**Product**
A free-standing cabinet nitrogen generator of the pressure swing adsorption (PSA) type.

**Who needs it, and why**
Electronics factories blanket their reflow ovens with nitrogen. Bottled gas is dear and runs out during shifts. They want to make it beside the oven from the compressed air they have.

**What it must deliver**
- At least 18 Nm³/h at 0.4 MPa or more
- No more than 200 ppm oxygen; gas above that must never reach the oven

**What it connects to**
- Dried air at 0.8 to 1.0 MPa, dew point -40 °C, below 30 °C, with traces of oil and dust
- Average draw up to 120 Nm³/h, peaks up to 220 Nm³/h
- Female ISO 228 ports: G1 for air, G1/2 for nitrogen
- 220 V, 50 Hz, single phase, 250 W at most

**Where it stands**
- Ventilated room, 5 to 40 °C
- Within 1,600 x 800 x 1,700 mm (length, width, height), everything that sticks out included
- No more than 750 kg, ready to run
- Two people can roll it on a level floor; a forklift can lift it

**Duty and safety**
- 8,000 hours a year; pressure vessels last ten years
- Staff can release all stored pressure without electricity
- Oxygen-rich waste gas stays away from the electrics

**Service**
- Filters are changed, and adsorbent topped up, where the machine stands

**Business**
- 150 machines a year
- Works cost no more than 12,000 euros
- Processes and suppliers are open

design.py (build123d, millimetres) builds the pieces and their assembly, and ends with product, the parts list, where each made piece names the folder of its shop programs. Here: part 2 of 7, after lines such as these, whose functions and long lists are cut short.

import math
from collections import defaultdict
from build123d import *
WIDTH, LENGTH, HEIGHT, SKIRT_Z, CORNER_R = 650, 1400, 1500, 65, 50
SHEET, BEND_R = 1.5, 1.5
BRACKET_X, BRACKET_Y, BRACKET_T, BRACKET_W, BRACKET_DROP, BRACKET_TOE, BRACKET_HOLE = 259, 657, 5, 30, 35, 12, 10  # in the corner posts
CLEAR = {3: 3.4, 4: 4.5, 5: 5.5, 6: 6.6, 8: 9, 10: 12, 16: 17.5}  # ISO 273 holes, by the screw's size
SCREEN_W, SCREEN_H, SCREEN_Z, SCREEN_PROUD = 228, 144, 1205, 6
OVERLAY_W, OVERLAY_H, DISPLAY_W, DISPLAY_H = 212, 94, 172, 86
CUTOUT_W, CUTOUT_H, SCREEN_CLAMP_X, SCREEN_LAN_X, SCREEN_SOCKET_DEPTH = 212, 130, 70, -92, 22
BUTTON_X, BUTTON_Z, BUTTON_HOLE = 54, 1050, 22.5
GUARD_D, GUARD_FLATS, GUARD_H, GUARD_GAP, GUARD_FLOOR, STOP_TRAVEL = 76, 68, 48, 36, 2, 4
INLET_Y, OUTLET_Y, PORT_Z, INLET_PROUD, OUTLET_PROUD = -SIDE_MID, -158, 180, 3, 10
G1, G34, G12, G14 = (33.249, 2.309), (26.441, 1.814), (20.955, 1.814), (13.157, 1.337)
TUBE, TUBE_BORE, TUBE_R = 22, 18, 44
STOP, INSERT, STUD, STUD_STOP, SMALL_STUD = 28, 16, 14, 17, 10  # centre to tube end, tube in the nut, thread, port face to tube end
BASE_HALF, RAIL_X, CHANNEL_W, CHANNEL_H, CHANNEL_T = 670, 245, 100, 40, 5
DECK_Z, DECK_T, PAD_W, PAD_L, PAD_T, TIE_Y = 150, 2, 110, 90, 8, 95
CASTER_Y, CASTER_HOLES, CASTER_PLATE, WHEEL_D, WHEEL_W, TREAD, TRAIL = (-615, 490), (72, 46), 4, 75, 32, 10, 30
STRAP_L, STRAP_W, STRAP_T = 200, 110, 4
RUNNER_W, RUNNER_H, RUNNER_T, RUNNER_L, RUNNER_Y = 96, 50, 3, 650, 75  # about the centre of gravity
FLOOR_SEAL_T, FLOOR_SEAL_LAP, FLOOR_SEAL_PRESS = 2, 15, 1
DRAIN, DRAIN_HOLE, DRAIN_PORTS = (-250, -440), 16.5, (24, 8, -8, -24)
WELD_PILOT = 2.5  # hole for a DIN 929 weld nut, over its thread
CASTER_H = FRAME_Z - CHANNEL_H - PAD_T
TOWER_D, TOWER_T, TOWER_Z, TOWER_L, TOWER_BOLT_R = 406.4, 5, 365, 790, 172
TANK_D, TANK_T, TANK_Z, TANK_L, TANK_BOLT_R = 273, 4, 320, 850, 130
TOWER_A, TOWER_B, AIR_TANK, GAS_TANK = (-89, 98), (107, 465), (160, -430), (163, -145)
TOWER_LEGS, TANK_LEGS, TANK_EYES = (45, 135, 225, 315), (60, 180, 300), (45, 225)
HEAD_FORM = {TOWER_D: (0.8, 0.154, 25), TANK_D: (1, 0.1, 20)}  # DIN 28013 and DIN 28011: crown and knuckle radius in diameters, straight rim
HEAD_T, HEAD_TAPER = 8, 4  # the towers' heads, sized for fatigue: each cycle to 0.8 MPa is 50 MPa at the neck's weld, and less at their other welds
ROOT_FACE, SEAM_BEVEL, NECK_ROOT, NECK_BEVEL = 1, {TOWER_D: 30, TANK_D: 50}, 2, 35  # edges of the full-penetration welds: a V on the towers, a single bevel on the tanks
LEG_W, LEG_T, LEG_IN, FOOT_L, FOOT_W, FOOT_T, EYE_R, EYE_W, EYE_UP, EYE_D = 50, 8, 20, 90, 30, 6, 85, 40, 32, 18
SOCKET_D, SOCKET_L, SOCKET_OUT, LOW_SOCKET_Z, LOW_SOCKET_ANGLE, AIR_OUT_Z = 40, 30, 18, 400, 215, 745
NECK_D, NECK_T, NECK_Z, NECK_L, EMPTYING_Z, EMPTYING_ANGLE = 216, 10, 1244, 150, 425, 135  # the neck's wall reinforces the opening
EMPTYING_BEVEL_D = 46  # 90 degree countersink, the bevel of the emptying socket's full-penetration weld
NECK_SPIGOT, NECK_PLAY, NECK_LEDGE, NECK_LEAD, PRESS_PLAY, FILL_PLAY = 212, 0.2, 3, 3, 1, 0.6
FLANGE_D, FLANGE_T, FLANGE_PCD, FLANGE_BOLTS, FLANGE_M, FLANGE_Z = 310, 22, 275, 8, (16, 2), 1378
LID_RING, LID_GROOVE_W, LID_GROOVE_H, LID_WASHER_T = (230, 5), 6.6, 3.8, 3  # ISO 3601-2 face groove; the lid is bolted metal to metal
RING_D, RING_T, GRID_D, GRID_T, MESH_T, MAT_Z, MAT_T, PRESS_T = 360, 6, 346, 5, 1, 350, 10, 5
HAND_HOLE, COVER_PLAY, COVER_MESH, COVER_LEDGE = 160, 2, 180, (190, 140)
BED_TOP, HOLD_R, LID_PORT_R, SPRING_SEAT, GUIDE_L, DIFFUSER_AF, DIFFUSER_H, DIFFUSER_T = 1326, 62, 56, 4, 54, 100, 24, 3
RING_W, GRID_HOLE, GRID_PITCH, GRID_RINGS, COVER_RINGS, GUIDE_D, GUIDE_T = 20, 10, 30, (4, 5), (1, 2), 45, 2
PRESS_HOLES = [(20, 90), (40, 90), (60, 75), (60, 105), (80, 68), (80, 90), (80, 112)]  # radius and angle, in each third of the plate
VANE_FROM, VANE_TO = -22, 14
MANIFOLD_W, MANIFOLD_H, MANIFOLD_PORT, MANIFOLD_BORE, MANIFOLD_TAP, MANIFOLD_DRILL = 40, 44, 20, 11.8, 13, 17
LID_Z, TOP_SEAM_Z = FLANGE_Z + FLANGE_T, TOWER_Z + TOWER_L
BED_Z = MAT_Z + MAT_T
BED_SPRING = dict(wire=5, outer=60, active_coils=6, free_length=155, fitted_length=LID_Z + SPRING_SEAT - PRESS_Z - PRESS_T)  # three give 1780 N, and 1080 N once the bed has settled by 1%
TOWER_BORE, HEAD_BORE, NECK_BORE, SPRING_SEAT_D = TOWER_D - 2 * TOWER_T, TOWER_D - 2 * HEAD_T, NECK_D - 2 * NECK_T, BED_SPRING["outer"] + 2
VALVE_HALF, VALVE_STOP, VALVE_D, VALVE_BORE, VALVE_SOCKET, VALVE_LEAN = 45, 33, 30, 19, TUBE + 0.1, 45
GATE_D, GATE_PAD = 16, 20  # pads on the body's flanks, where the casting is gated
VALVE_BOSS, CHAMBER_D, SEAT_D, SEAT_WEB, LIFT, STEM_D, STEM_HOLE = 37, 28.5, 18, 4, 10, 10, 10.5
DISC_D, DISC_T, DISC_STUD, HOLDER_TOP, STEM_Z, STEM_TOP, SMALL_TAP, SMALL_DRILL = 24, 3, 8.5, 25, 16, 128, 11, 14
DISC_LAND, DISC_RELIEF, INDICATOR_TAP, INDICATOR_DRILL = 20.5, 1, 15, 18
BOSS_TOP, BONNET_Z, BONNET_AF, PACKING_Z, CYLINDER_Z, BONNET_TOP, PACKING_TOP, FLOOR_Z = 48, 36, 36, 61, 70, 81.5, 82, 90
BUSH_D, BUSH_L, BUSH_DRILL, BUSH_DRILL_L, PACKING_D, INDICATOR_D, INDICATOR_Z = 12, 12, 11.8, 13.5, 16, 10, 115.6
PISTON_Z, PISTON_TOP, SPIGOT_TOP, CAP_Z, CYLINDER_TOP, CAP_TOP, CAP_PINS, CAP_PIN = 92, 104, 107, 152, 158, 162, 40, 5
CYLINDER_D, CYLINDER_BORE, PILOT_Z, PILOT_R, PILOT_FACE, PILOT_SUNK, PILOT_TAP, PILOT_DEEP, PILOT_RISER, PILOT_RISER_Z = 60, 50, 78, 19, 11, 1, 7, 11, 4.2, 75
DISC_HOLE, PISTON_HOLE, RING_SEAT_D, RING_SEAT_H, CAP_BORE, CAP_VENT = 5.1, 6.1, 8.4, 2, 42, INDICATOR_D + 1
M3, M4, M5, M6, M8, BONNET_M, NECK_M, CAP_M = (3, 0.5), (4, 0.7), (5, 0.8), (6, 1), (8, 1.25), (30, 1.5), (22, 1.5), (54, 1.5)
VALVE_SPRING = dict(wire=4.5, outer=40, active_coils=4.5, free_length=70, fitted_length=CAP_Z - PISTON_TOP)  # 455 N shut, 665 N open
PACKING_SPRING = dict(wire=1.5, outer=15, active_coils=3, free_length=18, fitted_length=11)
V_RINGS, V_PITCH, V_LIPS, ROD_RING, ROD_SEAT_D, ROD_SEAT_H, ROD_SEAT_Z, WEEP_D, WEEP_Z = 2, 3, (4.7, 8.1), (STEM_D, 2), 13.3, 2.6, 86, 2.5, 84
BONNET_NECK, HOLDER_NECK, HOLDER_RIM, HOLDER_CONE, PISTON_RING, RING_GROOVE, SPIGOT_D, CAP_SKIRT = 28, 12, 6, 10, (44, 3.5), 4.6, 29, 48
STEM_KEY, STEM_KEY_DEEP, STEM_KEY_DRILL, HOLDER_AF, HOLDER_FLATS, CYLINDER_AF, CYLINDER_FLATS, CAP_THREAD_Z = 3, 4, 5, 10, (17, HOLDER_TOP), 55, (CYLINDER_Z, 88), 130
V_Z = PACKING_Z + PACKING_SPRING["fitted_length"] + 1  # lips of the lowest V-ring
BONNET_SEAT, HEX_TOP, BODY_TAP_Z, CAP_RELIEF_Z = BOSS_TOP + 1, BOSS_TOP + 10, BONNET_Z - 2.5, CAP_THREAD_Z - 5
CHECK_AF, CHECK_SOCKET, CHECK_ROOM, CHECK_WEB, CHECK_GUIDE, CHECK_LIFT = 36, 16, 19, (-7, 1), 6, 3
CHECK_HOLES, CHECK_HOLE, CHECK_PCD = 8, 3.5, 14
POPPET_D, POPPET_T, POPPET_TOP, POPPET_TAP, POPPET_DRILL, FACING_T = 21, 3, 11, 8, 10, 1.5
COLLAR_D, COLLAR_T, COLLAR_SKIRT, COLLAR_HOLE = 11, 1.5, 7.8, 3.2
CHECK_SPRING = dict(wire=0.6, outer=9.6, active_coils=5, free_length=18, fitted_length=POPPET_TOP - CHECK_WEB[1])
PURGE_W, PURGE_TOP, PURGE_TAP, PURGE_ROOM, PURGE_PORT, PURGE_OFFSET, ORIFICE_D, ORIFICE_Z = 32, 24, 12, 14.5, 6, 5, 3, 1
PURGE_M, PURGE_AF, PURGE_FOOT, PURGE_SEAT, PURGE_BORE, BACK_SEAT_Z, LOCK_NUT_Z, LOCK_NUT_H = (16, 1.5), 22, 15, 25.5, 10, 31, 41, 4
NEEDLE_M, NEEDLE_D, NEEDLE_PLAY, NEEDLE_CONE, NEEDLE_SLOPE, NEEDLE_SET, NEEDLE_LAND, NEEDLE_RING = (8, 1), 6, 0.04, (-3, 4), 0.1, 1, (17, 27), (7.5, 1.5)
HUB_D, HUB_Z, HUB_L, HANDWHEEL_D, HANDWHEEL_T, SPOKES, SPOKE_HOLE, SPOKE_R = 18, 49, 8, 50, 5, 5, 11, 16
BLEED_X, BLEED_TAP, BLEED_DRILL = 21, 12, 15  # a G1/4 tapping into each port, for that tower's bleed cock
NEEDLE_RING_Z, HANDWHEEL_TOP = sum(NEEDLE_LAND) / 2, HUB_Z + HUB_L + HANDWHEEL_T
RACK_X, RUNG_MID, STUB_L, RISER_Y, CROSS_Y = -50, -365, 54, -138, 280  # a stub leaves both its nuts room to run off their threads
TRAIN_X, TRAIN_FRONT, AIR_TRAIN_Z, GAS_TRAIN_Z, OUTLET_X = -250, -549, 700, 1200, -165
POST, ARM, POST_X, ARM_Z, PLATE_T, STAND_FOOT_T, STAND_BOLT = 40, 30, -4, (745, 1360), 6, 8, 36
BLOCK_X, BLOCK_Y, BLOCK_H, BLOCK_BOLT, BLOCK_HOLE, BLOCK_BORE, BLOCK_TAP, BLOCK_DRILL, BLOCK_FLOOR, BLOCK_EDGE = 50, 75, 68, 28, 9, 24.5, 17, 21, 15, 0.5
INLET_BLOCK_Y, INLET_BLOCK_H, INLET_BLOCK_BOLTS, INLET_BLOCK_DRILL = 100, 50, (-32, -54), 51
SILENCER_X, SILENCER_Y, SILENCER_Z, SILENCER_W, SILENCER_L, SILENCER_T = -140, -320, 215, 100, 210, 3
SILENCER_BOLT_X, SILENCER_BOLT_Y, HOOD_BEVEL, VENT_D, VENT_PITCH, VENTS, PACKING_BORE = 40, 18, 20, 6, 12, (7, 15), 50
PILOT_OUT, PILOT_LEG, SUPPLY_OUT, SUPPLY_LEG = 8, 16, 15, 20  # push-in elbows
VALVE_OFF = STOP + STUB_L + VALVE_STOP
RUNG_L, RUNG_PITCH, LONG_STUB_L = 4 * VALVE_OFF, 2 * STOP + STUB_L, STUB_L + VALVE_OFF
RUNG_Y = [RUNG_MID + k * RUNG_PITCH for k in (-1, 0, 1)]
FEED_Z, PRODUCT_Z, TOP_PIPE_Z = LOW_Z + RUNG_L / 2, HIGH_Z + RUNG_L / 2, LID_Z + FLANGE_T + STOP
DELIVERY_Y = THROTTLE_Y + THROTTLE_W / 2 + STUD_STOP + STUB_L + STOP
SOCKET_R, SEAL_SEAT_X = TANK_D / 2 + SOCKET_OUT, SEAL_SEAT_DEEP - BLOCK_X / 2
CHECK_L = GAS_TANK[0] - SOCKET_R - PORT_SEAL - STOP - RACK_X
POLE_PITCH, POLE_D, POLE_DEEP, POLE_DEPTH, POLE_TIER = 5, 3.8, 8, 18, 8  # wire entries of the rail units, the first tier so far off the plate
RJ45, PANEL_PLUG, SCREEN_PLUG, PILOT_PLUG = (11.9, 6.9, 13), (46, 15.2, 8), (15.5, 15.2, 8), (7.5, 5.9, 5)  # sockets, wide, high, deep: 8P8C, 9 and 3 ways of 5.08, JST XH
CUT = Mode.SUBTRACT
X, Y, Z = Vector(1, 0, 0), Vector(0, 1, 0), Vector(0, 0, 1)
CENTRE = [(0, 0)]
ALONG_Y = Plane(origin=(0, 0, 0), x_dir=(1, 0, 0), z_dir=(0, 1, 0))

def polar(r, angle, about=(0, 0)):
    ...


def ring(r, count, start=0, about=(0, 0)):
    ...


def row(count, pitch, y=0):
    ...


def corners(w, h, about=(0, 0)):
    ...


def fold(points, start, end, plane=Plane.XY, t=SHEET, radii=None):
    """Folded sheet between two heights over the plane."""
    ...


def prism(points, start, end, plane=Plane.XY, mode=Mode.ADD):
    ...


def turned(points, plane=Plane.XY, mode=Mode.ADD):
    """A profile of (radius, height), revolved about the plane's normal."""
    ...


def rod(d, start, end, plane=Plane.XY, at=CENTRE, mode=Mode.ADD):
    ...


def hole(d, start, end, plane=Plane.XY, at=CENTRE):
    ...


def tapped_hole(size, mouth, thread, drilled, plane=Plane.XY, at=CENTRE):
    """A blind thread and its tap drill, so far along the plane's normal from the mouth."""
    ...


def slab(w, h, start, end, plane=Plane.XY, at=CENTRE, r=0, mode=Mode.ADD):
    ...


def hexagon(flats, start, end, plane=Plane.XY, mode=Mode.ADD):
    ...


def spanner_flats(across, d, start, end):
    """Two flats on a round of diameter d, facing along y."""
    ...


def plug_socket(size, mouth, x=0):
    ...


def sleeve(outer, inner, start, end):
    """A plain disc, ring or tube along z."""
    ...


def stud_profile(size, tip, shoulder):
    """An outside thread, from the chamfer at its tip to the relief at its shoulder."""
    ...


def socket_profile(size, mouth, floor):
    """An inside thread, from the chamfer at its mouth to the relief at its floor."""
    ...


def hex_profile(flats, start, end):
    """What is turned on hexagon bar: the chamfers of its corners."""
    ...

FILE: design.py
def make_gauge_pointer():
    with BuildPart() as part:
        prism([(23, -0.3), (23, 0.3), (-5, 1.2), (-9, 2.4), (-9, -2.4), (-5, -1.2)], 3, 3.6)
        turned([(0, -4), (1, -4), (1, 2.6), (2.5, 2.6), (2.5, 4), (0, 4)])
    return part.part


SCREEN_SOCKETS = Plane((0, (1 - CUTOUT_H) / 2, -SCREEN_SOCKET_DEPTH), X, -Y)


def make_screen_housing():
    with BuildPart() as part:
        slab(SCREEN_W, SCREEN_H, 0, SCREEN_PROUD, r=5)
        chamfer(part.edges().group_by(Axis.Z)[-1], 1.5)
        slab(OVERLAY_W, OVERLAY_H, SCREEN_PROUD - 0.8, SCREEN_PROUD, r=2, mode=CUT)
        slab(DISPLAY_W, DISPLAY_H, 3, SCREEN_PROUD, mode=CUT)
        slab(CUTOUT_W - 1, CUTOUT_H - 1, -32, 0, r=3)
        slab(12, 8, -20, -14, at=corners(2 * SCREEN_CLAMP_X, CUTOUT_H - 1), mode=CUT)
        plug_socket(SCREEN_PLUG, SCREEN_SOCKETS)
        plug_socket(RJ45, SCREEN_SOCKETS, SCREEN_LAN_X)
    return part.part


def make_screen_glass():
    with BuildPart() as part:
        slab(DISPLAY_W, DISPLAY_H, 3, SCREEN_PROUD - 0.8)
    return part.part


def make_screen_clamp():  # about its screw
    with BuildPart() as part:
        slab(12, 16, -20, -14, at=[(0, -2)])
        rod(4, -26, -SHEET)
        rod(7, -29, -26)
    return part.part


LAMP_ENTRY, LAMP_POLES = Plane((0, 6, -53), X, Y), dict(zip(("X1", "X2"), row(2, 7)))  # the terminals face up
STOP_ENTRY, STOP_POLES = Plane((0, 21, -50), X, Y), dict(zip(("11", "12", "21", "22"), corners(10, 8)))


def make_alarm_lamp():
    with BuildPart() as part:
        rod(29, 0, 19)
        fillet(part.edges().group_by(Axis.Z)[-1], 6)
        rod(30, 0, 5)
        rod(22, -16, 0)
        rod(20, -48, -16)
        slab(15, 12, -58, -48, r=1)
        hole(POLE_D, -POLE_DEEP, 0, LAMP_ENTRY, list(LAMP_POLES.values()))
    return part.part


def make_stop_guard():
    r = GUARD_D / 2
    with BuildPart() as part:
        turned([(BUTTON_HOLE / 2, 0), (r, 0), (r, 8), (r - 3, GUARD_H - 1), (r - 4, GUARD_H), (r - 6, GUARD_H), (r - 6, GUARD_FLOOR), (BUTTON_HOLE / 2, GUARD_FLOOR)])
        slab(GUARD_GAP, 60, -r, r, Plane.YZ, [(0, GUARD_H)], r=4, mode=CUT)
        slab(GUARD_FLATS, 2 * GUARD_D, 0, GUARD_H, mode=Mode.INTERSECT)
    return part.part


def make_stop_body():
    with BuildPart() as part:
        turned([(0, -24), (9, -24), (9, -16), (11, -16), (11, GUARD_FLOOR), (15, GUARD_FLOOR), (15, 12), (9.05, 12), (9.05, 0), (0, 0)])
    return part.part


def make_stop_mushroom():
    with BuildPart() as part:
        turned([(0, STOP_TRAVEL), (9, STOP_TRAVEL), (9, 16), (15, 16), (19, 22), (19, 32), (17, 35), (10, 36.5), (0, 37)])
        hole(3, 22, 37, at=ring(19.8, 16))
    return part.part


def make_stop_contacts():
    with BuildPart() as part:
        slab(30, 42, -62, -16, r=2)
        hole(18, -24, -16)
        hole(POLE_D, -POLE_DEEP, 0, STOP_ENTRY, list(STOP_POLES.values()))
    return part.part


def make_cable_gland():
    with BuildPart() as part:
        turned([(4, -8), (8, -8), (8, 0), (7.6, 0), (7.6, 5.5), (10.6, 5.5), (10.6, 19), (7.6, 25), (4, 25)])
        hexagon(19, 0, 3.5)
        hole(8, -8, 25)
    return part.part


# ---------------------------------------------------------------- base

VESSEL_BOLTS = [*(polar(TOWER_BOLT_R, a, c) for c in (TOWER_A, TOWER_B) for a in TOWER_LEGS),
                *(polar(TANK_BOLT_R, a, c) for c in (AIR_TANK, GAS_TANK) for a in TANK_LEGS)]
BODY_BOLTS = corners(2 * BRACKET_X, 2 * BRACKET_Y)
STAND_BOLTS = [(POST_X, RUNG_MID + s * STAND_BOLT) for s in (-1, 1)]
PORT_BLOCKS = [(TRAIN_X, INLET_Y), (OUTLET_X, OUTLET_Y)]
INLET_BOLTS, BLOCK_BOLTS = [(TRAIN_X, INLET_Y + y) for y in INLET_BLOCK_BOLTS], [(OUTLET_X, OUTLET_Y + s * BLOCK_BOLT) for s in (-1, 1)]
SILENCER_BOLTS = corners(2 * SILENCER_BOLT_X, SILENCER_L + 2 * SILENCER_BOLT_Y, (SILENCER_X, SILENCER_Y - SILENCER_L / 2))
DECK_BOLTS = [*BODY_BOLTS, *STAND_BOLTS, *INLET_BOLTS, *BLOCK_BOLTS, *SILENCER_BOLTS]


def rail_holes(x):
    """Diameter and places of the holes in the base rail that lies at x."""
    sizes = ((10 + WELD_PILOT, VESSEL_BOLTS), (8 + WELD_PILOT, DECK_BOLTS), (DRAIN_HOLE, [DRAIN]))
    return [(d, at) for d, bolts in sizes if (at := [(u - x, v) for u, v in bolts if abs(u - x) < CHANNEL_W / 2])]


def channel(length, holes=()):
    """Channel along y, web up."""
    a, t = CHANNEL_W / 2, CHANNEL_T
    with BuildPart() as part:
        prism([(-a, 0), (a, 0), (a, CHANNEL_H), (a - t, CHANNEL_H), (a - t, t), (t - a, t), (t - a, CHANNEL_H), (-a, CHANNEL_H)], -length / 2, length / 2, ALONG_Y)
        for d, at in holes:
            hole(d, -t, 0, at=at)
    return part.part


def make_left_rail():
    return channel(2 * BASE_HALF, rail_holes(-RAIL_X))


def make_right_rail():
    return channel(2 * BASE_HALF, rail_holes(RAIL_X))


def make_middle_rail():
    return channel(2 * BASE_HALF, rail_holes(0))


def make_cross_member():
    return channel(RAIL_X - CHANNEL_W)


def make_rail_strap():
    """Carries the pull in the cross members' flanges across the open underside of the middle rail."""
    with BuildPart() as part:
        slab(STRAP_L, STRAP_W, 0, STRAP_T, r=5)
    return part.part


def make_fork_runner():
    """Under each side rail, 7 mm lower than the skirt: a truck's forks, put in from the side, lift the machine by its base."""
    a, floor = (RUNNER_W - RUNNER_T) / 2, RUNNER_H - RUNNER_T / 2
    with BuildPart() as part:
        fold([(-a, 0), (-a, floor), (a, floor), (a, 0)], -RUNNER_L / 2, RUNNER_L / 2, ALONG_Y, RUNNER_T)
    return part.part


def make_deck():
    with BuildPart() as part:
        slab(2 * RAIL_X + CHANNEL_W, 2 * BASE_HALF, 0, DECK_T, r=3)
        hole(10 + WELD_PILOT, 0, DECK_T, at=VESSEL_BOLTS)
        hole(8 + WELD_PILOT, 0, DECK_T, at=DECK_BOLTS)
        hole(DRAIN_HOLE, 0, DECK_T, at=[DRAIN])
        with BuildSketch():
            with Locations((SILENCER_X, SILENCER_Y - SILENCER_L / 2)):
                with GridLocations(VENT_PITCH, VENT_PITCH, *VENTS):
                    Circle(VENT_D / 2)
        extrude(amount=DECK_T, mode=CUT)
    return part.part


def make_side_floor_seal():
    """A rubber lip from the deck to the skirt, so that the fan draws its air through the mats."""
    inset, lap, end = SHEET - FLOOR_SEAL_PRESS, 2 * FLOOR_SEAL_LAP, BRACKET_X + BRACKET_W / 2
    with BuildPart() as part:
        slab(WIDTH - 2 * inset, LENGTH - 2 * inset, 0, FLOOR_SEAL_T, r=CORNER_R - inset)
        slab(2 * RAIL_X + CHANNEL_W - lap, 2 * BASE_HALF - lap, 0, FLOOR_SEAL_T, r=5, mode=CUT)
        split(bisect_by=Plane.YZ.offset(end))
    return part.part


def make_end_floor_seal():
    inner, outer = BASE_HALF - FLOOR_SEAL_LAP, LENGTH / 2 - SHEET + FLOOR_SEAL_PRESS
    with BuildPart() as part:
        slab(2 * BRACKET_X - BRACKET_W, outer - inner, 0, FLOOR_SEAL_T, at=[(0, (inner + outer) / 2)])
    return part.part


def make_caster_pad():
    with BuildPart() as part:
        slab(PAD_W, PAD_L, 0, PAD_T, r=5)
        hole(M8[0], 0, PAD_T, at=corners(*CASTER_HOLES))
    return part.part


def make_caster_plate():
    with BuildPart() as part:
        slab(94, 68, CASTER_H - CASTER_PLATE, CASTER_H, r=8)
        turned([(0, 81), (10, 81), (10, 83.9), (6, 83.9), (6, 88), (30, 88), (30, CASTER_H - CASTER_PLATE), (0, CASTER_H - CASTER_PLATE)])
        hole(CLEAR[8], CASTER_H - CASTER_PLATE, CASTER_H, at=corners(*CASTER_HOLES))
    return part.part


def make_caster_fork():
    axle, inner = (-TRAIL, WHEEL_D / 2), WHEEL_W / 2 + 1.2
    with BuildPart() as part:
        rod(64, 84, 88)
        for y0 in (inner, -inner - 3):
            prism([(24, 84), (-24, 84), (-42, 42), (-40, 30), (-30, 25), (-20, 29), (24, 72)], y0, y0 + 3, Plane.XZ)
        rod(10, -inner, inner, Plane.XZ, [axle])
        for y0 in (inner + 3, -inner - 9):
            prism(ring(8, 6, about=axle), y0, y0 + 6, Plane.XZ)
        prism([(-54, 58), (-36, 34), (-24, 34), (-6, 58), (-14, 58), (-30, 46), (-46, 58)], -inner - 6, -inner - 3, Plane.XZ)
        hole(12.1, 84, 88)
    return part.part


def make_caster_wheel():
    with BuildPart() as part:
        rod(WHEEL_D - 2 * TREAD, -WHEEL_W / 2, WHEEL_W / 2)
        for s in (-1, 1):
            turned([(10, s * 10), (22, s * 10), (24, s * WHEEL_W / 2), (10, s * WHEEL_W / 2)], mode=CUT)
        rod(20, -WHEEL_W / 2 - 1, WHEEL_W / 2 + 1)
        hole(10.1, -WHEEL_W, WHEEL_W)
    return part.part


def make_caster_tread():
    with BuildPart() as part:
        rod(WHEEL_D, -WHEEL_W / 2, WHEEL_W / 2)
        fillet(part.edges().filter_by(GeomType.CIRCLE), 4)
        hole(WHEEL_D - 2 * TREAD, -WHEEL_W, WHEEL_W)
    return part.part


# ---------------------------------------------------------------- towers and tanks

def crown_z(d, r, inset=0):
    """Height of a dished head's crown over its edge, at radius r."""
    crown, knuckle, rim = HEAD_FORM[d]
    return rim - d * math.sqrt((crown - knuckle) ** 2 - (0.5 - knuckle) ** 2) + math.sqrt((crown * d - inset) ** 2 - r * r)


def knuckle_z(d, r, inset=0):
    """Height of its knuckle, at radius r."""
    crown, knuckle, rim = HEAD_FORM[d]
    return rim + math.sqrt((knuckle * d - inset) ** 2 - (r - (0.5 - knuckle) * d) ** 2)


def dome(d, inset=0):
    """Half section of the room under a dished head."""
    crown, knuckle, rim = HEAD_FORM[d]
    centre, r, sweep_angle = ((0.5 - knuckle) * d, rim), knuckle * d - inset, math.degrees(math.acos((0.5 - knuckle) / (crown - knuckle)))
    with BuildSketch(Plane.XZ) as sketch:
        with BuildLine():
            Polyline((0, crown_z(d, 0, inset)), (0, 0), (d / 2 - inset, 0), (d / 2 - inset, rim))
            CenterArc(centre, r, 0, sweep_angle)
            ThreePointArc(polar(r, sweep_angle, centre), (d / 4, crown_z(d, d / 4, inset)), (0, crown_z(d, 0, inset)))
        make_face()
    return sketch.sketch


def seam_bevel(d, t, z=0, way=1):
    """What is turned off the edge at z for a girth seam; the wall lies toward way."""
    root = d / 2 - t + ROOT_FACE
    return [(root, z - way), (root, z), (root + t, z + way * t * math.tan(math.radians(SEAM_BEVEL[d]))), (root + t, z - way)]


def shell_bevels(d, t, length):
    return seam_bevel(d, t), seam_bevel(d, t, length, -1)


RIM_TAPER = [(TOWER_BORE / 2, -1), (TOWER_BORE / 2, 0), (TOWER_BORE / 2 - TOWER_T, HEAD_TAPER * TOWER_T), (TOWER_BORE / 2 - TOWER_T, -1)]  # 1:4, down to the shell's wall
NECK_ROOT_Z = round(crown_z(TOWER_D, NECK_D / 2, HEAD_T) + NECK_ROOT, 1)
NECK_OPENING = [(NECK_D / 2, 0), (NECK_D / 2, NECK_ROOT_Z), polar(4 * HEAD_T, 90 - NECK_BEVEL, (NECK_D / 2, NECK_ROOT_Z))]


def head(d, t):
    """A dished head as it is spun."""
    with BuildPart() as part:
        revolve(dome(d), Axis.Z)
        revolve(dome(d, t), Axis.Z, mode=CUT)
        hole(SOCKET_D, 0, d)
    return part.part


def make_tower_bottom_head():
    spun = head(TOWER_D, HEAD_T)
    with BuildPart() as part:
        add(spun)
        turned(RIM_TAPER, mode=CUT)
        turned(seam_bevel(TOWER_D, TOWER_T), mode=CUT)
    return part.part


def make_tower_top_head():
    closed = make_tower_bottom_head()
    with BuildPart() as part:
        add(closed)
        turned([(0, 0), *NECK_OPENING, (0, NECK_OPENING[-1][1])], mode=CUT)
    return part.part


def make_tank_head():
    return head(TANK_D, TANK_T)


def radial(z, angle):
    return Plane((0, 0, z), Z, Vector(*polar(1, angle)))


def make_tower_shell():
    emptying, r, mouth = radial(EMPTYING_Z - TOWER_Z, EMPTYING_ANGLE), TOWER_D / 2, EMPTYING_BEVEL_D / 2
    with BuildPart() as part:
        rod(TOWER_D, 0, TOWER_L)
        hole(TOWER_BORE, 0, TOWER_L)
        for bevel in shell_bevels(TOWER_D, TOWER_T, TOWER_L):
            turned(bevel, mode=CUT)
        hole(SOCKET_D, 0, TOWER_D, emptying)
        turned([(0, r - mouth), (mouth, r), (0, r)], emptying, CUT)
    return part.part


def tank_sockets(high_z):
    return [radial(LOW_SOCKET_Z - TANK_Z, LOW_SOCKET_ANGLE), radial(high_z - TANK_Z, 180)]


def tank_shell(high_z):
    with BuildPart() as part:
        rod(TANK_D, 0, TANK_L)
        hole(TANK_D - 2 * TANK_T, 0, TANK_L)
        for bevel in shell_bevels(TANK_D, TANK_T, TANK_L):
            turned(bevel, mode=CUT)
        for plane in tank_sockets(high_z):
            hole(SOCKET_D, 0, TANK_D, plane)
    return part.part


def make_air_tank_shell():
    return tank_shell(AIR_OUT_Z)


def make_nitrogen_tank_shell():
    return tank_shell(PRODUCT_Z)


def make_vessel_socket():
    with BuildPart() as part:
        rod(SOCKET_D, -SOCKET_L, 0)
        chamfer(part.edges().filter_by(GeomType.CIRCLE), 1)
        hole(G34[0], -SOCKET_L, 0)
    return part.part


def leg(d, rim_z, bolt_r):
    """Radial web between a foot and the bottom head."""
    radii = [bolt_r - LEG_IN - LEG_W * k / 2 for k in (0, 1, 2)]
    top = [(r - bolt_r, rim_z - crown_z(d, r) - DECK_Z - FOOT_T) for r in radii]
    with BuildPart() as part:
        with BuildSketch(Plane.XZ):
            with BuildLine():
                ThreePointArc(*top)
                Polyline(top[2], (top[2][0], 0), (top[0][0], 0), top[0])
            make_face()
        extrude(amount=LEG_T / 2, both=True)
    return part.part


def make_tower_leg():
    return leg(TOWER_D, TOWER_Z, TOWER_BOLT_R)


def make_tank_leg():
    return leg(TANK_D, TANK_Z, TANK_BOLT_R)


def make_lifting_lug():
    """Stands on the crown of a tank's top head and takes a shackle; about its eye. The towers are slung by eye bolts in their flanges."""
    eye, a = crown_z(TANK_D, EYE_R) + EYE_UP, EYE_W / 2
    root = [(x, crown_z(TANK_D, EYE_R + x) - eye) for x in (-a, 0, a)]
    with BuildPart() as part:
        with BuildSketch(Plane.XZ):
            with BuildLine():
                ThreePointArc(*root)
                Line(root[2], (a, 0))
                CenterArc((0, 0), a, 0, 180)
                Line((-a, 0), root[0])
            make_face()
            Circle(EYE_D / 2, mode=CUT)
        extrude(amount=LEG_T / 2, both=True)
    return part.part


def make_vessel_foot():
    with BuildPart() as part:
        slab(FOOT_L, FOOT_W, 0, FOOT_T, at=[((FOOT_W - FOOT_L) / 2, 0)], r=4)
        hole(CLEAR[10], 0, FOOT_T)
    return part.part


NECK_INSIDE = [(NECK_BORE / 2 - NECK_LEDGE, 0), (NECK_BORE / 2 - NECK_LEDGE, NECK_LEDGE), (NECK_BORE / 2, NECK_LEDGE), (NECK_BORE / 2, NECK_L - NECK_LEAD), (NECK_BORE / 2 + 1, NECK_L)]


def make_tower_neck():
    """Holds 2.4 litres of sieve in reserve, 2.2% of the bed: the press plate follows it down the bore, as far as the ledge at the foot."""
    r, spigot, shoulder = (NECK_D - NECK_PLAY) / 2, (NECK_SPIGOT - NECK_PLAY) / 2, FLANGE_Z - NECK_Z
    with BuildPart() as part:
        turned([(r, 0), (r, shoulder), (spigot, shoulder), (spigot, NECK_L), *NECK_INSIDE[::-1]])
    return part.part


FLANGE_HOLES, SPRING_SEATS = ring(FLANGE_PCD / 2, FLANGE_BOLTS, 180 / FLANGE_BOLTS), ring(HOLD_R, 3, 30)
LID_GROOVE_R = LID_RING[0] / 2 + LID_RING[1]  # the ring lies against the groove's outer wall
LID_GROOVE = [(LID_GROOVE_R, FLANGE_T + 1), (LID_GROOVE_R, FLANGE_T - LID_GROOVE_H), (LID_GROOVE_R - LID_GROOVE_W, FLANGE_T - LID_GROOVE_H), (LID_GROOVE_R - LID_GROOVE_W, FLANGE_T + 1)]


def make_tower_flange():
    with BuildPart() as part:
        rod(FLANGE_D, 0, FLANGE_T)
        chamfer(part.edges().filter_by(GeomType.CIRCLE), 1)
        hole(NECK_SPIGOT, 0, FLANGE_T)
        turned(LID_GROOVE, mode=CUT)
        hole(FLANGE_M[0], 0, FLANGE_T, at=FLANGE_HOLES)
    return part.part


LID_PORTS = [polar(LID_PORT_R, a) for a in (90, 210)]  # relief valve, gauge line


def make_tower_lid():
    with BuildPart() as part:
        rod(FLANGE_D, 0, FLANGE_T)
        chamfer(part.edges().filter_by(GeomType.CIRCLE), 1)
        hole(CLEAR[FLANGE_M[0]], 0, FLANGE_T, at=FLANGE_HOLES)
        hole(G34[0], 0, FLANGE_T)
        hole(G14[0], 0, FLANGE_T, at=LID_PORTS)
        hole(SPRING_SEAT_D, 0, SPRING_SEAT, at=SPRING_SEATS)
    return part.part


def make_diffuser():
    """Hexagonal baffle over the inlet; the air leaves by the 18 mm gaps between its six legs, which keep the balls out."""
    a, t, bend = DIFFUSER_AF / 2, DIFFUSER_T, 2 * DIFFUSER_T + 1
    with BuildPart() as part:
        hexagon(DIFFUSER_AF - 2 * bend, DIFFUSER_H - t, DIFFUSER_H)
        for k in range(6):
            out = Vector(*polar(1, 30 + 60 * k))
            fold([(a - bend, DIFFUSER_H - t / 2), (a - t / 2, DIFFUSER_H - t / 2), (a - t / 2, 0)], VANE_FROM, VANE_TO, Plane((0, 0, 0), out, out.cross(Z)), t)
    return part.part


DIFFUSER_Z = TOWER_Z - crown_z(TOWER_D, math.hypot(DIFFUSER_AF / 2, VANE_FROM), HEAD_T)

RING_Z = TOWER_Z - knuckle_z(TOWER_D, RING_D / 2, HEAD_T)
GRID_Z = RING_Z + RING_T
ALUMINA_Z = GRID_Z + GRID_T + MESH_T


def make_support_ring():
    """Lies in the knuckle of the bottom head, where it finds its own height, well below the girth seam."""
    return sleeve(RING_D, RING_D - 2 * RING_W, 0, RING_T)


def grid_holes(rings):
    return [p for k in rings for p in ring(k * GRID_PITCH, 6 * k)]


def make_support_grid():
    """The balls are poured through its hand hole, under the neck."""
    with BuildPart() as part:
        rod(GRID_D, 0, GRID_T)
        hole(HAND_HOLE, 0, GRID_T)
        hole(GRID_HOLE, 0, GRID_T, at=grid_holes(GRID_RINGS))
    return part.part


def make_cover_ledge():
    return sleeve(*COVER_LEDGE, 0, RING_T)


def make_grid_cover():
    """Lowered into the hand hole on a magnet; its mesh laps the joint."""
    with BuildPart() as part:
        rod(HAND_HOLE - COVER_PLAY, 0, GRID_T + MESH_T)
        hole(GRID_HOLE, 0, GRID_T + MESH_T, at=[*CENTRE, *grid_holes(COVER_RINGS)])
    return part.part


def make_ceramic_balls():
    """The fill of the bottom head, drawn like the head, crown up."""
    with BuildPart() as part:
        revolve(dome(TOWER_D, HEAD_T), Axis.Z)
        hole(TOWER_D, 0, TOWER_Z - RING_Z)
        hole(DIFFUSER_AF + 14, TOWER_Z - DIFFUSER_Z - DIFFUSER_H, TOWER_D)
    return part.part


def make_alumina_bed():
    """Drawn like the bottom head, crown up."""
    floor = TOWER_Z - ALUMINA_Z
    with BuildPart() as part:
        revolve(dome(TOWER_D, HEAD_T + FILL_PLAY / 2), Axis.Z)
        rod(TOWER_D, TOWER_Z - MAT_Z, floor, mode=Mode.INTERSECT)
        hole(COVER_MESH + FILL_PLAY, floor - MESH_T, floor)
    return part.part


def make_sieve_bed():
    with BuildPart() as part:
        revolve(dome(TOWER_D, HEAD_T + FILL_PLAY / 2), Axis.Z)
        rod(TOWER_BORE - FILL_PLAY, -TOWER_L, 0)
        rod(HEAD_BORE - FILL_PLAY, BED_Z - TOP_SEAM_Z, -TOWER_L)
        hole(TOWER_D, NECK_Z - TOP_SEAM_Z, TOWER_D)
        rod(NECK_BORE - 2 * NECK_LEDGE - FILL_PLAY, 0, BED_TOP - TOP_SEAM_Z)
        rod(NECK_BORE - FILL_PLAY, NECK_Z + NECK_LEDGE - TOP_SEAM_Z, BED_TOP - TOP_SEAM_Z)
    return part.part


def make_press_plate():
    with BuildPart() as part:
        rod(NECK_BORE - PRESS_PLAY, 0, PRESS_T)
        hole(GRID_HOLE, 0, PRESS_T, at=[*CENTRE, *(p for r, angle in PRESS_HOLES for p in ring(r, 3, angle)), *SPRING_SEATS])
    return part.part


def make_spring_guide():
    return sleeve(GUIDE_D, GUIDE_D - 2 * GUIDE_T, 0, GUIDE_L)


def coil(spring):
    return sleeve(spring["outer"], spring["outer"] - 2 * spring["wire"], 0, spring["fitted_length"])


def make_bed_spring():
    return coil(BED_SPRING)


def make_tank_manifold():
    """Carries the relief valve on top and four G1/4 tappings round it."""
    with BuildPart() as part:
        slab(MANIFOLD_W, MANIFOLD_W, 0, MANIFOLD_H)
        turned([(0, -STUD), *stud_profile(G34, -STUD, 0), (0, 0)])
        hole(MANIFOLD_BORE, -STUD, MANIFOLD_H)
        hole(G14[0], MANIFOLD_H - MANIFOLD_TAP, MANIFOLD_H)
        for way in (X, -X, Y, -Y):
            side = Plane((0, 0, MANIFOLD_PORT), Z, way)
            hole(MANIFOLD_BORE, MANIFOLD_W / 2 - MANIFOLD_DRILL, MANIFOLD_W / 2, side)
            hole(G14[0], MANIFOLD_W / 2 - MANIFOLD_TAP, MANIFOLD_W / 2, side)
    return part.part


# ---------------------------------------------------------------- angle-seat valve

STEM = Plane((0, 0, 0), Y, Vector(polar(1, VALVE_LEAN)[0], 0, polar(1, VALVE_LEAN)[1]))


def valve_outside():
    with BuildPart() as part:
        rod(VALVE_BOSS, -VALVE_BOSS / 2, BOSS_TOP, STEM)
        fillet(part.faces().sort_by(Axis(STEM.origin, STEM.z_dir))[0].edges(), VALVE_BOSS / 2 - 2)
        rod(VALVE_D, -VALVE_HALF, VALVE_HALF, Plane.YZ)
        fillet(part.edges(Select.NEW), 1.2)
        rod(GATE_D, -GATE_PAD, GATE_PAD, Plane.XZ)
        fillet(part.edges(Select.NEW), 0.8)
    return part.part


def valve_ports(stock=0):
    """The cast passages under and over the seat's web."""
    with BuildPart() as part:
        rod(VALVE_BORE, -2 * VALVE_HALF, 2 * VALVE_HALF, Plane.YZ)
        hole(2 * VALVE_D, -SEAT_WEB, stock, STEM)
        fillet(part.edges().filter_by(GeomType.ELLIPSE).filter_by(lambda edge: (edge @ 0).dot(STEM.z_dir) < -1), 0.8)
    return part.solids().sort_by(Axis.X)


def make_valve_body():
    """The pipe runs along x; a slanted web with the seat in it parts the two ports."""
    outside, ports = valve_outside(), valve_ports()
    with BuildPart() as part:
        add(outside)
        add(ports, mode=CUT)
        hole(SEAT_D, -2 * SEAT_WEB, 0, STEM)
        hole(CHAMBER_D, 0, BOSS_TOP, STEM)
        hole(BONNET_M[0], BODY_TAP_Z, BOSS_TOP, STEM)
        for s in (-1, 1):
            hole(VALVE_SOCKET, s * VALVE_STOP, s * VALVE_HALF, Plane.YZ)
    return part.part


def make_valve_bonnet():
    neck = BONNET_NECK / 2
    with BuildPart() as part:
        turned([(0, BONNET_Z), *stud_profile(BONNET_M, BONNET_Z, BONNET_SEAT), *hex_profile(BONNET_AF, BONNET_SEAT, HEX_TOP),
                (neck, HEX_TOP), (neck, CYLINDER_Z), *stud_profile(NECK_M, BONNET_TOP, CYLINDER_Z)[::-1], (0, BONNET_TOP)])
        hexagon(BONNET_AF, BONNET_Z, BONNET_TOP, mode=Mode.INTERSECT)
        turned([(0, BONNET_Z), (BUSH_D / 2 + 0.3, BONNET_Z), (BUSH_D / 2, BONNET_Z + 0.8), (BUSH_D / 2, BONNET_Z + BUSH_L), (BUSH_DRILL / 2, BONNET_Z + BUSH_L),
                (BUSH_DRILL / 2, BONNET_Z + BUSH_DRILL_L), (STEM_HOLE / 2, BONNET_Z + BUSH_DRILL_L), (STEM_HOLE / 2, PACKING_Z),
                (PACKING_D / 2, PACKING_Z), (PACKING_D / 2, BONNET_TOP - 1.5), (PACKING_D / 2 + 0.5, BONNET_TOP), (0, BONNET_TOP)], mode=CUT)
    return part.part


def make_valve_stem():
    """Its lower thread is locked in the disc holder; the upper one takes the piston's nut, against a hexagon key in its end, and the indicator.
    The nut is tightened to 4 N m: with the spring, the piston bears on the shoulder with 93 MPa."""
    r, shank = STEM_D / 2, M6[0] / 2
    with BuildPart() as part:
        turned([(0, STEM_Z), *stud_profile(M6, STEM_Z, HOLDER_TOP), (r, HOLDER_TOP), (r, PISTON_Z - 0.6), (r - 0.2, PISTON_Z), (shank, PISTON_Z),
                (shank, STEM_TOP - 0.8), (shank - 0.8, STEM_TOP), (0, STEM_TOP)])
        hexagon(STEM_KEY, STEM_TOP - STEM_KEY_DEEP, STEM_TOP, mode=CUT)  # ISO 2936 key
        hole(STEM_KEY, STEM_TOP - STEM_KEY_DRILL, STEM_TOP - STEM_KEY_DEEP)
    return part.part


def make_disc_holder():
    r, stud, neck = DISC_D / 2 + 0.5, M5[0] / 2, HOLDER_NECK / 2
    with BuildPart() as part:
        turned([(0, -DISC_STUD), (stud - 0.6, -DISC_STUD), (stud, 0.6 - DISC_STUD), (stud, DISC_T), (r, DISC_T), (r, HOLDER_RIM), (neck, HOLDER_CONE),
                (neck, HOLDER_TOP - 0.5), (neck - 0.5, HOLDER_TOP), (0, HOLDER_TOP)])
        tapped_hole(M6, HOLDER_TOP, -SMALL_TAP, -SMALL_DRILL)
        spanner_flats(HOLDER_AF, HOLDER_NECK, *HOLDER_FLATS)
    return part.part


def make_valve_disc():
    """Only a narrow land meets the seat, so that the spring beds it gas-tight against 1 MPa from below."""
    with BuildPart() as part:
        turned([(DISC_HOLE / 2, 0), (DISC_LAND / 2, 0), (DISC_D / 2, DISC_RELIEF), (DISC_D / 2, DISC_T), (DISC_HOLE / 2, DISC_T)])
    return part.part


def make_valve_indicator():
    with BuildPart() as part:
        rod(INDICATOR_D, INDICATOR_Z, CAP_TOP + 1)
        chamfer(part.edges().group_by(Axis.Z)[-1], 1)
        tapped_hole(M6, INDICATOR_Z, INDICATOR_TAP, INDICATOR_DRILL)
    return part.part


def make_valve_cylinder():
    r, bore, port = CYLINDER_D / 2, CYLINDER_BORE / 2, [(0, PILOT_Z)]
    with BuildPart() as part:
        turned([(r - 2, CYLINDER_Z), (r, CYLINDER_Z + 2), (r, CYLINDER_TOP - 0.5), (r - 0.5, CYLINDER_TOP), *socket_profile(CAP_M, CYLINDER_TOP, CAP_RELIEF_Z),
                (bore + 0.8, CAP_RELIEF_Z), (bore, CAP_RELIEF_Z - 3), (bore, FLOOR_Z), (STEM_HOLE / 2, FLOOR_Z), (STEM_HOLE / 2, PACKING_TOP), *socket_profile(NECK_M, CYLINDER_Z, PACKING_TOP)[::-1]])
        hole(ROD_SEAT_D, ROD_SEAT_Z, ROD_SEAT_Z + ROD_SEAT_H)  # closed groove of the O-ring that keeps the pilot air in
        hole(WEEP_D, 0, r, Plane.XZ, [(0, WEEP_Z)])  # vents the stem between that ring and the packing
        spanner_flats(CYLINDER_AF, CYLINDER_D, *CYLINDER_FLATS)
        hole(PILOT_FACE, r - PILOT_SUNK, r, Plane.YZ, port)
        tapped_hole(M5, r, -PILOT_TAP, -PILOT_DEEP, Plane.YZ, port)
        hole(PILOT_RISER, PILOT_RISER_Z, FLOOR_Z, at=[(PILOT_R, 0)])
    return part.part


PISTON_RING_Z = (PISTON_Z + PISTON_TOP) / 2


def make_valve_piston():
    r, root, spigot = CYLINDER_BORE / 2 - 0.1, PISTON_RING[0] / 2, SPIGOT_D / 2
    low, high = PISTON_RING_Z - RING_GROOVE / 2, PISTON_RING_Z + RING_GROOVE / 2
    with BuildPart() as part:
        turned([(0, PISTON_Z), (r - 0.5, PISTON_Z), (r, PISTON_Z + 0.5), (r, low), (root, low), (root, high), (r, high),
                (r, PISTON_TOP - 1.5), (r - 0.6, PISTON_TOP), (spigot, PISTON_TOP), (spigot, SPIGOT_TOP - 0.5), (spigot - 0.5, SPIGOT_TOP), (0, SPIGOT_TOP)])
        hole(PISTON_HOLE, PISTON_Z, SPIGOT_TOP)
        hole(RING_SEAT_D, SPIGOT_TOP - RING_SEAT_H, SPIGOT_TOP)  # O-ring on the stem
    return part.part


def make_valve_cap():
    """A cup over the spring, with 6 mm more thread than the spring has preload; its skirt stops the piston at full lift, and the indicator's hole vents the room."""
    stop, r, vent, room, skirt = PISTON_TOP + LIFT, CYLINDER_D / 2, CAP_VENT / 2, CAP_BORE / 2, CAP_SKIRT / 2
    with BuildPart() as part:
        turned([(room + 0.5, stop), (skirt, stop), (skirt, CAP_THREAD_Z), *stud_profile(CAP_M, CAP_THREAD_Z, CYLINDER_TOP), (r, CYLINDER_TOP), (r, CAP_TOP - 2), (r - 2, CAP_TOP),
                (vent, CAP_TOP), (vent, CAP_Z), (room, CAP_Z), (room, stop + 1)])
        hole(CAP_PIN, CAP_TOP - CAP_PIN, CAP_TOP, at=ring(CAP_PINS / 2, 2))
    return part.part


def make_valve_spring():
    return coil(VALVE_SPRING)


def make_packing_spring():
    return coil(PACKING_SPRING)


def vee(z, inner=STEM_D / 2 + 0.15, outer=PACKING_D / 2 - 0.1):
    """A face of the packing, from the stem outward; z is the height of the lips."""
    ridge = sum(V_LIPS) / 2
    return [(r, z + ridge - V_LIPS[0] - abs(r - ridge)) for r in (inner, ridge, outer)]


def make_packing_spreader():
    top = vee(0)
    with BuildPart() as part:
        turned([*top, (top[2][0], -1), (top[0][0], -1)])
    return part.part


def make_stem_packing():
    with BuildPart() as part:
        turned([*vee(0, *V_LIPS), *vee(V_PITCH, *V_LIPS)[::-1]])
    return part.part


def make_packing_backer():
    under = vee(V_RINGS * V_PITCH)
    with BuildPart() as part:
        turned([*under, (under[2][0], PACKING_TOP - V_Z), (under[0][0], PACKING_TOP - V_Z)])
    return part.part


def make_pilot_elbow():
    with BuildPart() as part:
        rod(5, -4, 0)
        hexagon(8, 0, 3)
        slab(11, 11, 2.5, PILOT_OUT + 5.5, r=2)
        rod(10, 0, PILOT_LEG, Plane.YZ, [(0, PILOT_OUT)])
        hole(2.5, -4, PILOT_OUT)
        hole(6, -2, PILOT_LEG, Plane.YZ, [(0, PILOT_OUT)])
    return part.part


# ---------------------------------------------------------------- check valve and purge valve

CHECK_PORTS = ring(CHECK_PCD / 2, CHECK_HOLES, 180 / CHECK_HOLES)
BLEED_PORTS = [(s * BLEED_X, s * PURGE_OFFSET) for s in (-1, 1)]


def make_check_body():
    """ISO 228 G3/4 at both ends; the stud's end face is the seat, and a drilled web guides the poppet."""
    (under, over), floor = CHECK_WEB, CHECK_L - CHECK_SOCKET
    with BuildPart() as part:
        turned([(0, -STUD), *stud_profile(G34, -STUD, 0), *hex_profile(CHECK_AF, 0, CHECK_L), *socket_profile(G34, CHECK_L, floor), (0, floor)])
        hexagon(CHECK_AF, -STUD, CHECK_L, mode=Mode.INTERSECT)
        hole(CHECK_ROOM, over, floor)
        hole(TUBE_BORE, -STUD, under)
        hole(CHECK_GUIDE, under, over)
        hole(CHECK_HOLE, under, over, at=CHECK_PORTS)
    return part.part


def make_check_poppet():
    r, stem, face = POPPET_D / 2, CHECK_GUIDE / 2 - 0.04, -STUD - FACING_T
    with BuildPart() as part:
        turned([(0, face - POPPET_T), (r - 1.5, face - POPPET_T), (r, face - 1.5), (r, face), (stem, face), (stem, POPPET_TOP - 0.3), (stem - 0.3, POPPET_TOP), (0, POPPET_TOP)])
        tapped_hole(M3, POPPET_TOP, -POPPET_TAP, -POPPET_DRILL)
    return part.part


def make_check_facing():
    return sleeve(POPPET_D, CHECK_GUIDE, 0, FACING_T)


def make_check_collar():
    """Seats the spring; its skirt meets the web at full lift."""
    foot = CHECK_WEB[1] + CHECK_LIFT
    with BuildPart() as part:
        rod(COLLAR_D, POPPET_TOP, POPPET_TOP + COLLAR_T)
        rod(COLLAR_SKIRT, foot, POPPET_TOP)
        hole(CHECK_GUIDE, foot, POPPET_TOP)
        hole(COLLAR_HOLE, POPPET_TOP, POPPET_TOP + COLLAR_T)
    return part.part


def make_check_spring():
    return coil(CHECK_SPRING)


def make_purge_body():
    """The pipe runs along x; one port is drilled under the orifice, the other into the room over it."""
    with BuildPart() as part:
        slab(2 * VALVE_HALF, PURGE_W, -PURGE_W / 2, PURGE_TOP)
        chamfer(part.edges().group_by(Axis.Z)[-1], BLOCK_EDGE)
        hole(PURGE_M[0], PURGE_TOP - PURGE_TAP, PURGE_TOP)
        hole(PURGE_ROOM, ORIFICE_Z, PURGE_TOP)
        hole(ORIFICE_D, -PURGE_OFFSET, ORIFICE_Z)
        for s in (-1, 1):
            hole(VALVE_SOCKET, s * VALVE_STOP, s * VALVE_HALF, Plane.YZ)
            hole(PURGE_PORT, s * VALVE_STOP, ORIFICE_D, Plane.YZ, [(0, s * PURGE_OFFSET)])
        hole(MANIFOLD_BORE, PURGE_W / 2 - BLEED_DRILL, PURGE_W / 2, Plane.XZ, BLEED_PORTS)
        hole(G14[0], PURGE_W / 2 - BLEED_TAP, PURGE_W / 2, Plane.XZ, BLEED_PORTS)
    return part.part


def make_purge_bonnet():
    """The needle goes in from below, and can't be screwed out under pressure."""
    bore = PURGE_BORE / 2
    with BuildPart() as part:
        turned([*stud_profile(PURGE_M, PURGE_FOOT, PURGE_SEAT), *hex_profile(PURGE_AF, PURGE_SEAT, LOCK_NUT_Z), (0, LOCK_NUT_Z), (0, BACK_SEAT_Z), (bore, BACK_SEAT_Z),
                (bore, PURGE_FOOT + 1.5), (bore + 0.5, PURGE_FOOT)])
        hexagon(PURGE_AF, PURGE_FOOT, LOCK_NUT_Z, mode=Mode.INTERSECT)
        hole(NEEDLE_M[0], BACK_SEAT_Z, LOCK_NUT_Z)
    return part.part


def make_purge_needle():
    (low, high), r, land = NEEDLE_LAND, (NEEDLE_D - NEEDLE_PLAY) / 2, PURGE_BORE / 2 - 0.04
    cone = [(ORIFICE_D / 2 + NEEDLE_SLOPE * (z - ORIFICE_Z - NEEDLE_SET), z) for z in NEEDLE_CONE]
    with BuildPart() as part:
        turned([(0, NEEDLE_CONE[0]), *cone, (r, NEEDLE_CONE[1] + 2), (r, low), (land - 0.5, low), (land, low + 1), (land, high), *stud_profile(NEEDLE_M, HUB_Z, high)[::-1],
                (r, HUB_Z), (r, HANDWHEEL_TOP - 0.5), (r - 0.5, HANDWHEEL_TOP), (0, HANDWHEEL_TOP)])
        turned([(NEEDLE_RING[0] / 2, NEEDLE_RING_Z - 1), (land, NEEDLE_RING_Z - 1), (land, NEEDLE_RING_Z + 1), (NEEDLE_RING[0] / 2, NEEDLE_RING_Z + 1)], mode=CUT)
    return part.part


def make_purge_handwheel():
    with BuildPart() as part:
        rod(HANDWHEEL_D, HUB_Z + HUB_L, HANDWHEEL_TOP)
        chamfer(part.edges().filter_by(GeomType.CIRCLE), 1)
        rod(HUB_D, HUB_Z, HUB_Z + HUB_L)
        hole(NEEDLE_D, HUB_Z, HANDWHEEL_TOP)
        hole(SPOKE_HOLE, HUB_Z + HUB_L, HANDWHEEL_TOP, at=ring(SPOKE_R, SPOKES))
        hole(M4[0], 0, HUB_D / 2, Plane.YZ, [(0, HUB_Z + HUB_L / 2)])
    return part.part


# ---------------------------------------------------------------- pipework

AIR_IN = polar(SOCKET_R + STOP, LOW_SOCKET_ANGLE, AIR_TANK)
GAS_OUT = polar(SOCKET_R + STOP, LOW_SOCKET_ANGLE, GAS_TANK)
AIR_OUT_X = AIR_TANK[0] - SOCKET_R - STOP
FEED_TEE, EXHAUST_TEE = (RACK_X, RUNG_Y[0]), (RACK_X, RUNG_Y[2])
EXHAUST_ANGLE = math.degrees(math.acos((SILENCER_X - RACK_X) / RUNG_PITCH))
EXHAUST_DROP = polar(RUNG_PITCH, EXHAUST_ANGLE, EXHAUST_TEE)
BLOCK_TOP, TAIL_Y = DECK_Z + BLOCK_H, RUNG_Y[2] + STOP
INLET_RISE, AIR_RUN_Z, GAS_RUN_Z, FEED_ANGLE, FEED_RUN, OUTLET_JOG_Z = 99, 286, 1410, 215, 140, (960, 860)  # the inlet pipe leaves the filter bowls 190 mm to drop
FEED_BEND = polar(FEED_RUN, FEED_ANGLE, FEED_TEE)
VENT_ELBOW = Vector(TRAIN_X, DELIVERY_Y, GAS_TRAIN_Z + 2 * VALVE_OFF)
VENT_WAY = (Vector(*EXHAUST_DROP, VENT_ELBOW.Z) - VENT_ELBOW).normalized()
INLET_VALVE_Z, OUTLET_VALVE_Z = AIR_TRAIN_Z - VALVE_OFF, BLOCK_TOP + STUD_STOP + STUB_L + VALVE_STOP
RISER_B_Z = 1335  # over the nitrogen tank's sample line
LID_PIPES = {"Lid pipe A": TOWER_A, "Lid pipe B": TOWER_B}
LID_PIPE_L = {name: y - RISER_Y - 2 * STOP for name, (x, y) in LID_PIPES.items()}
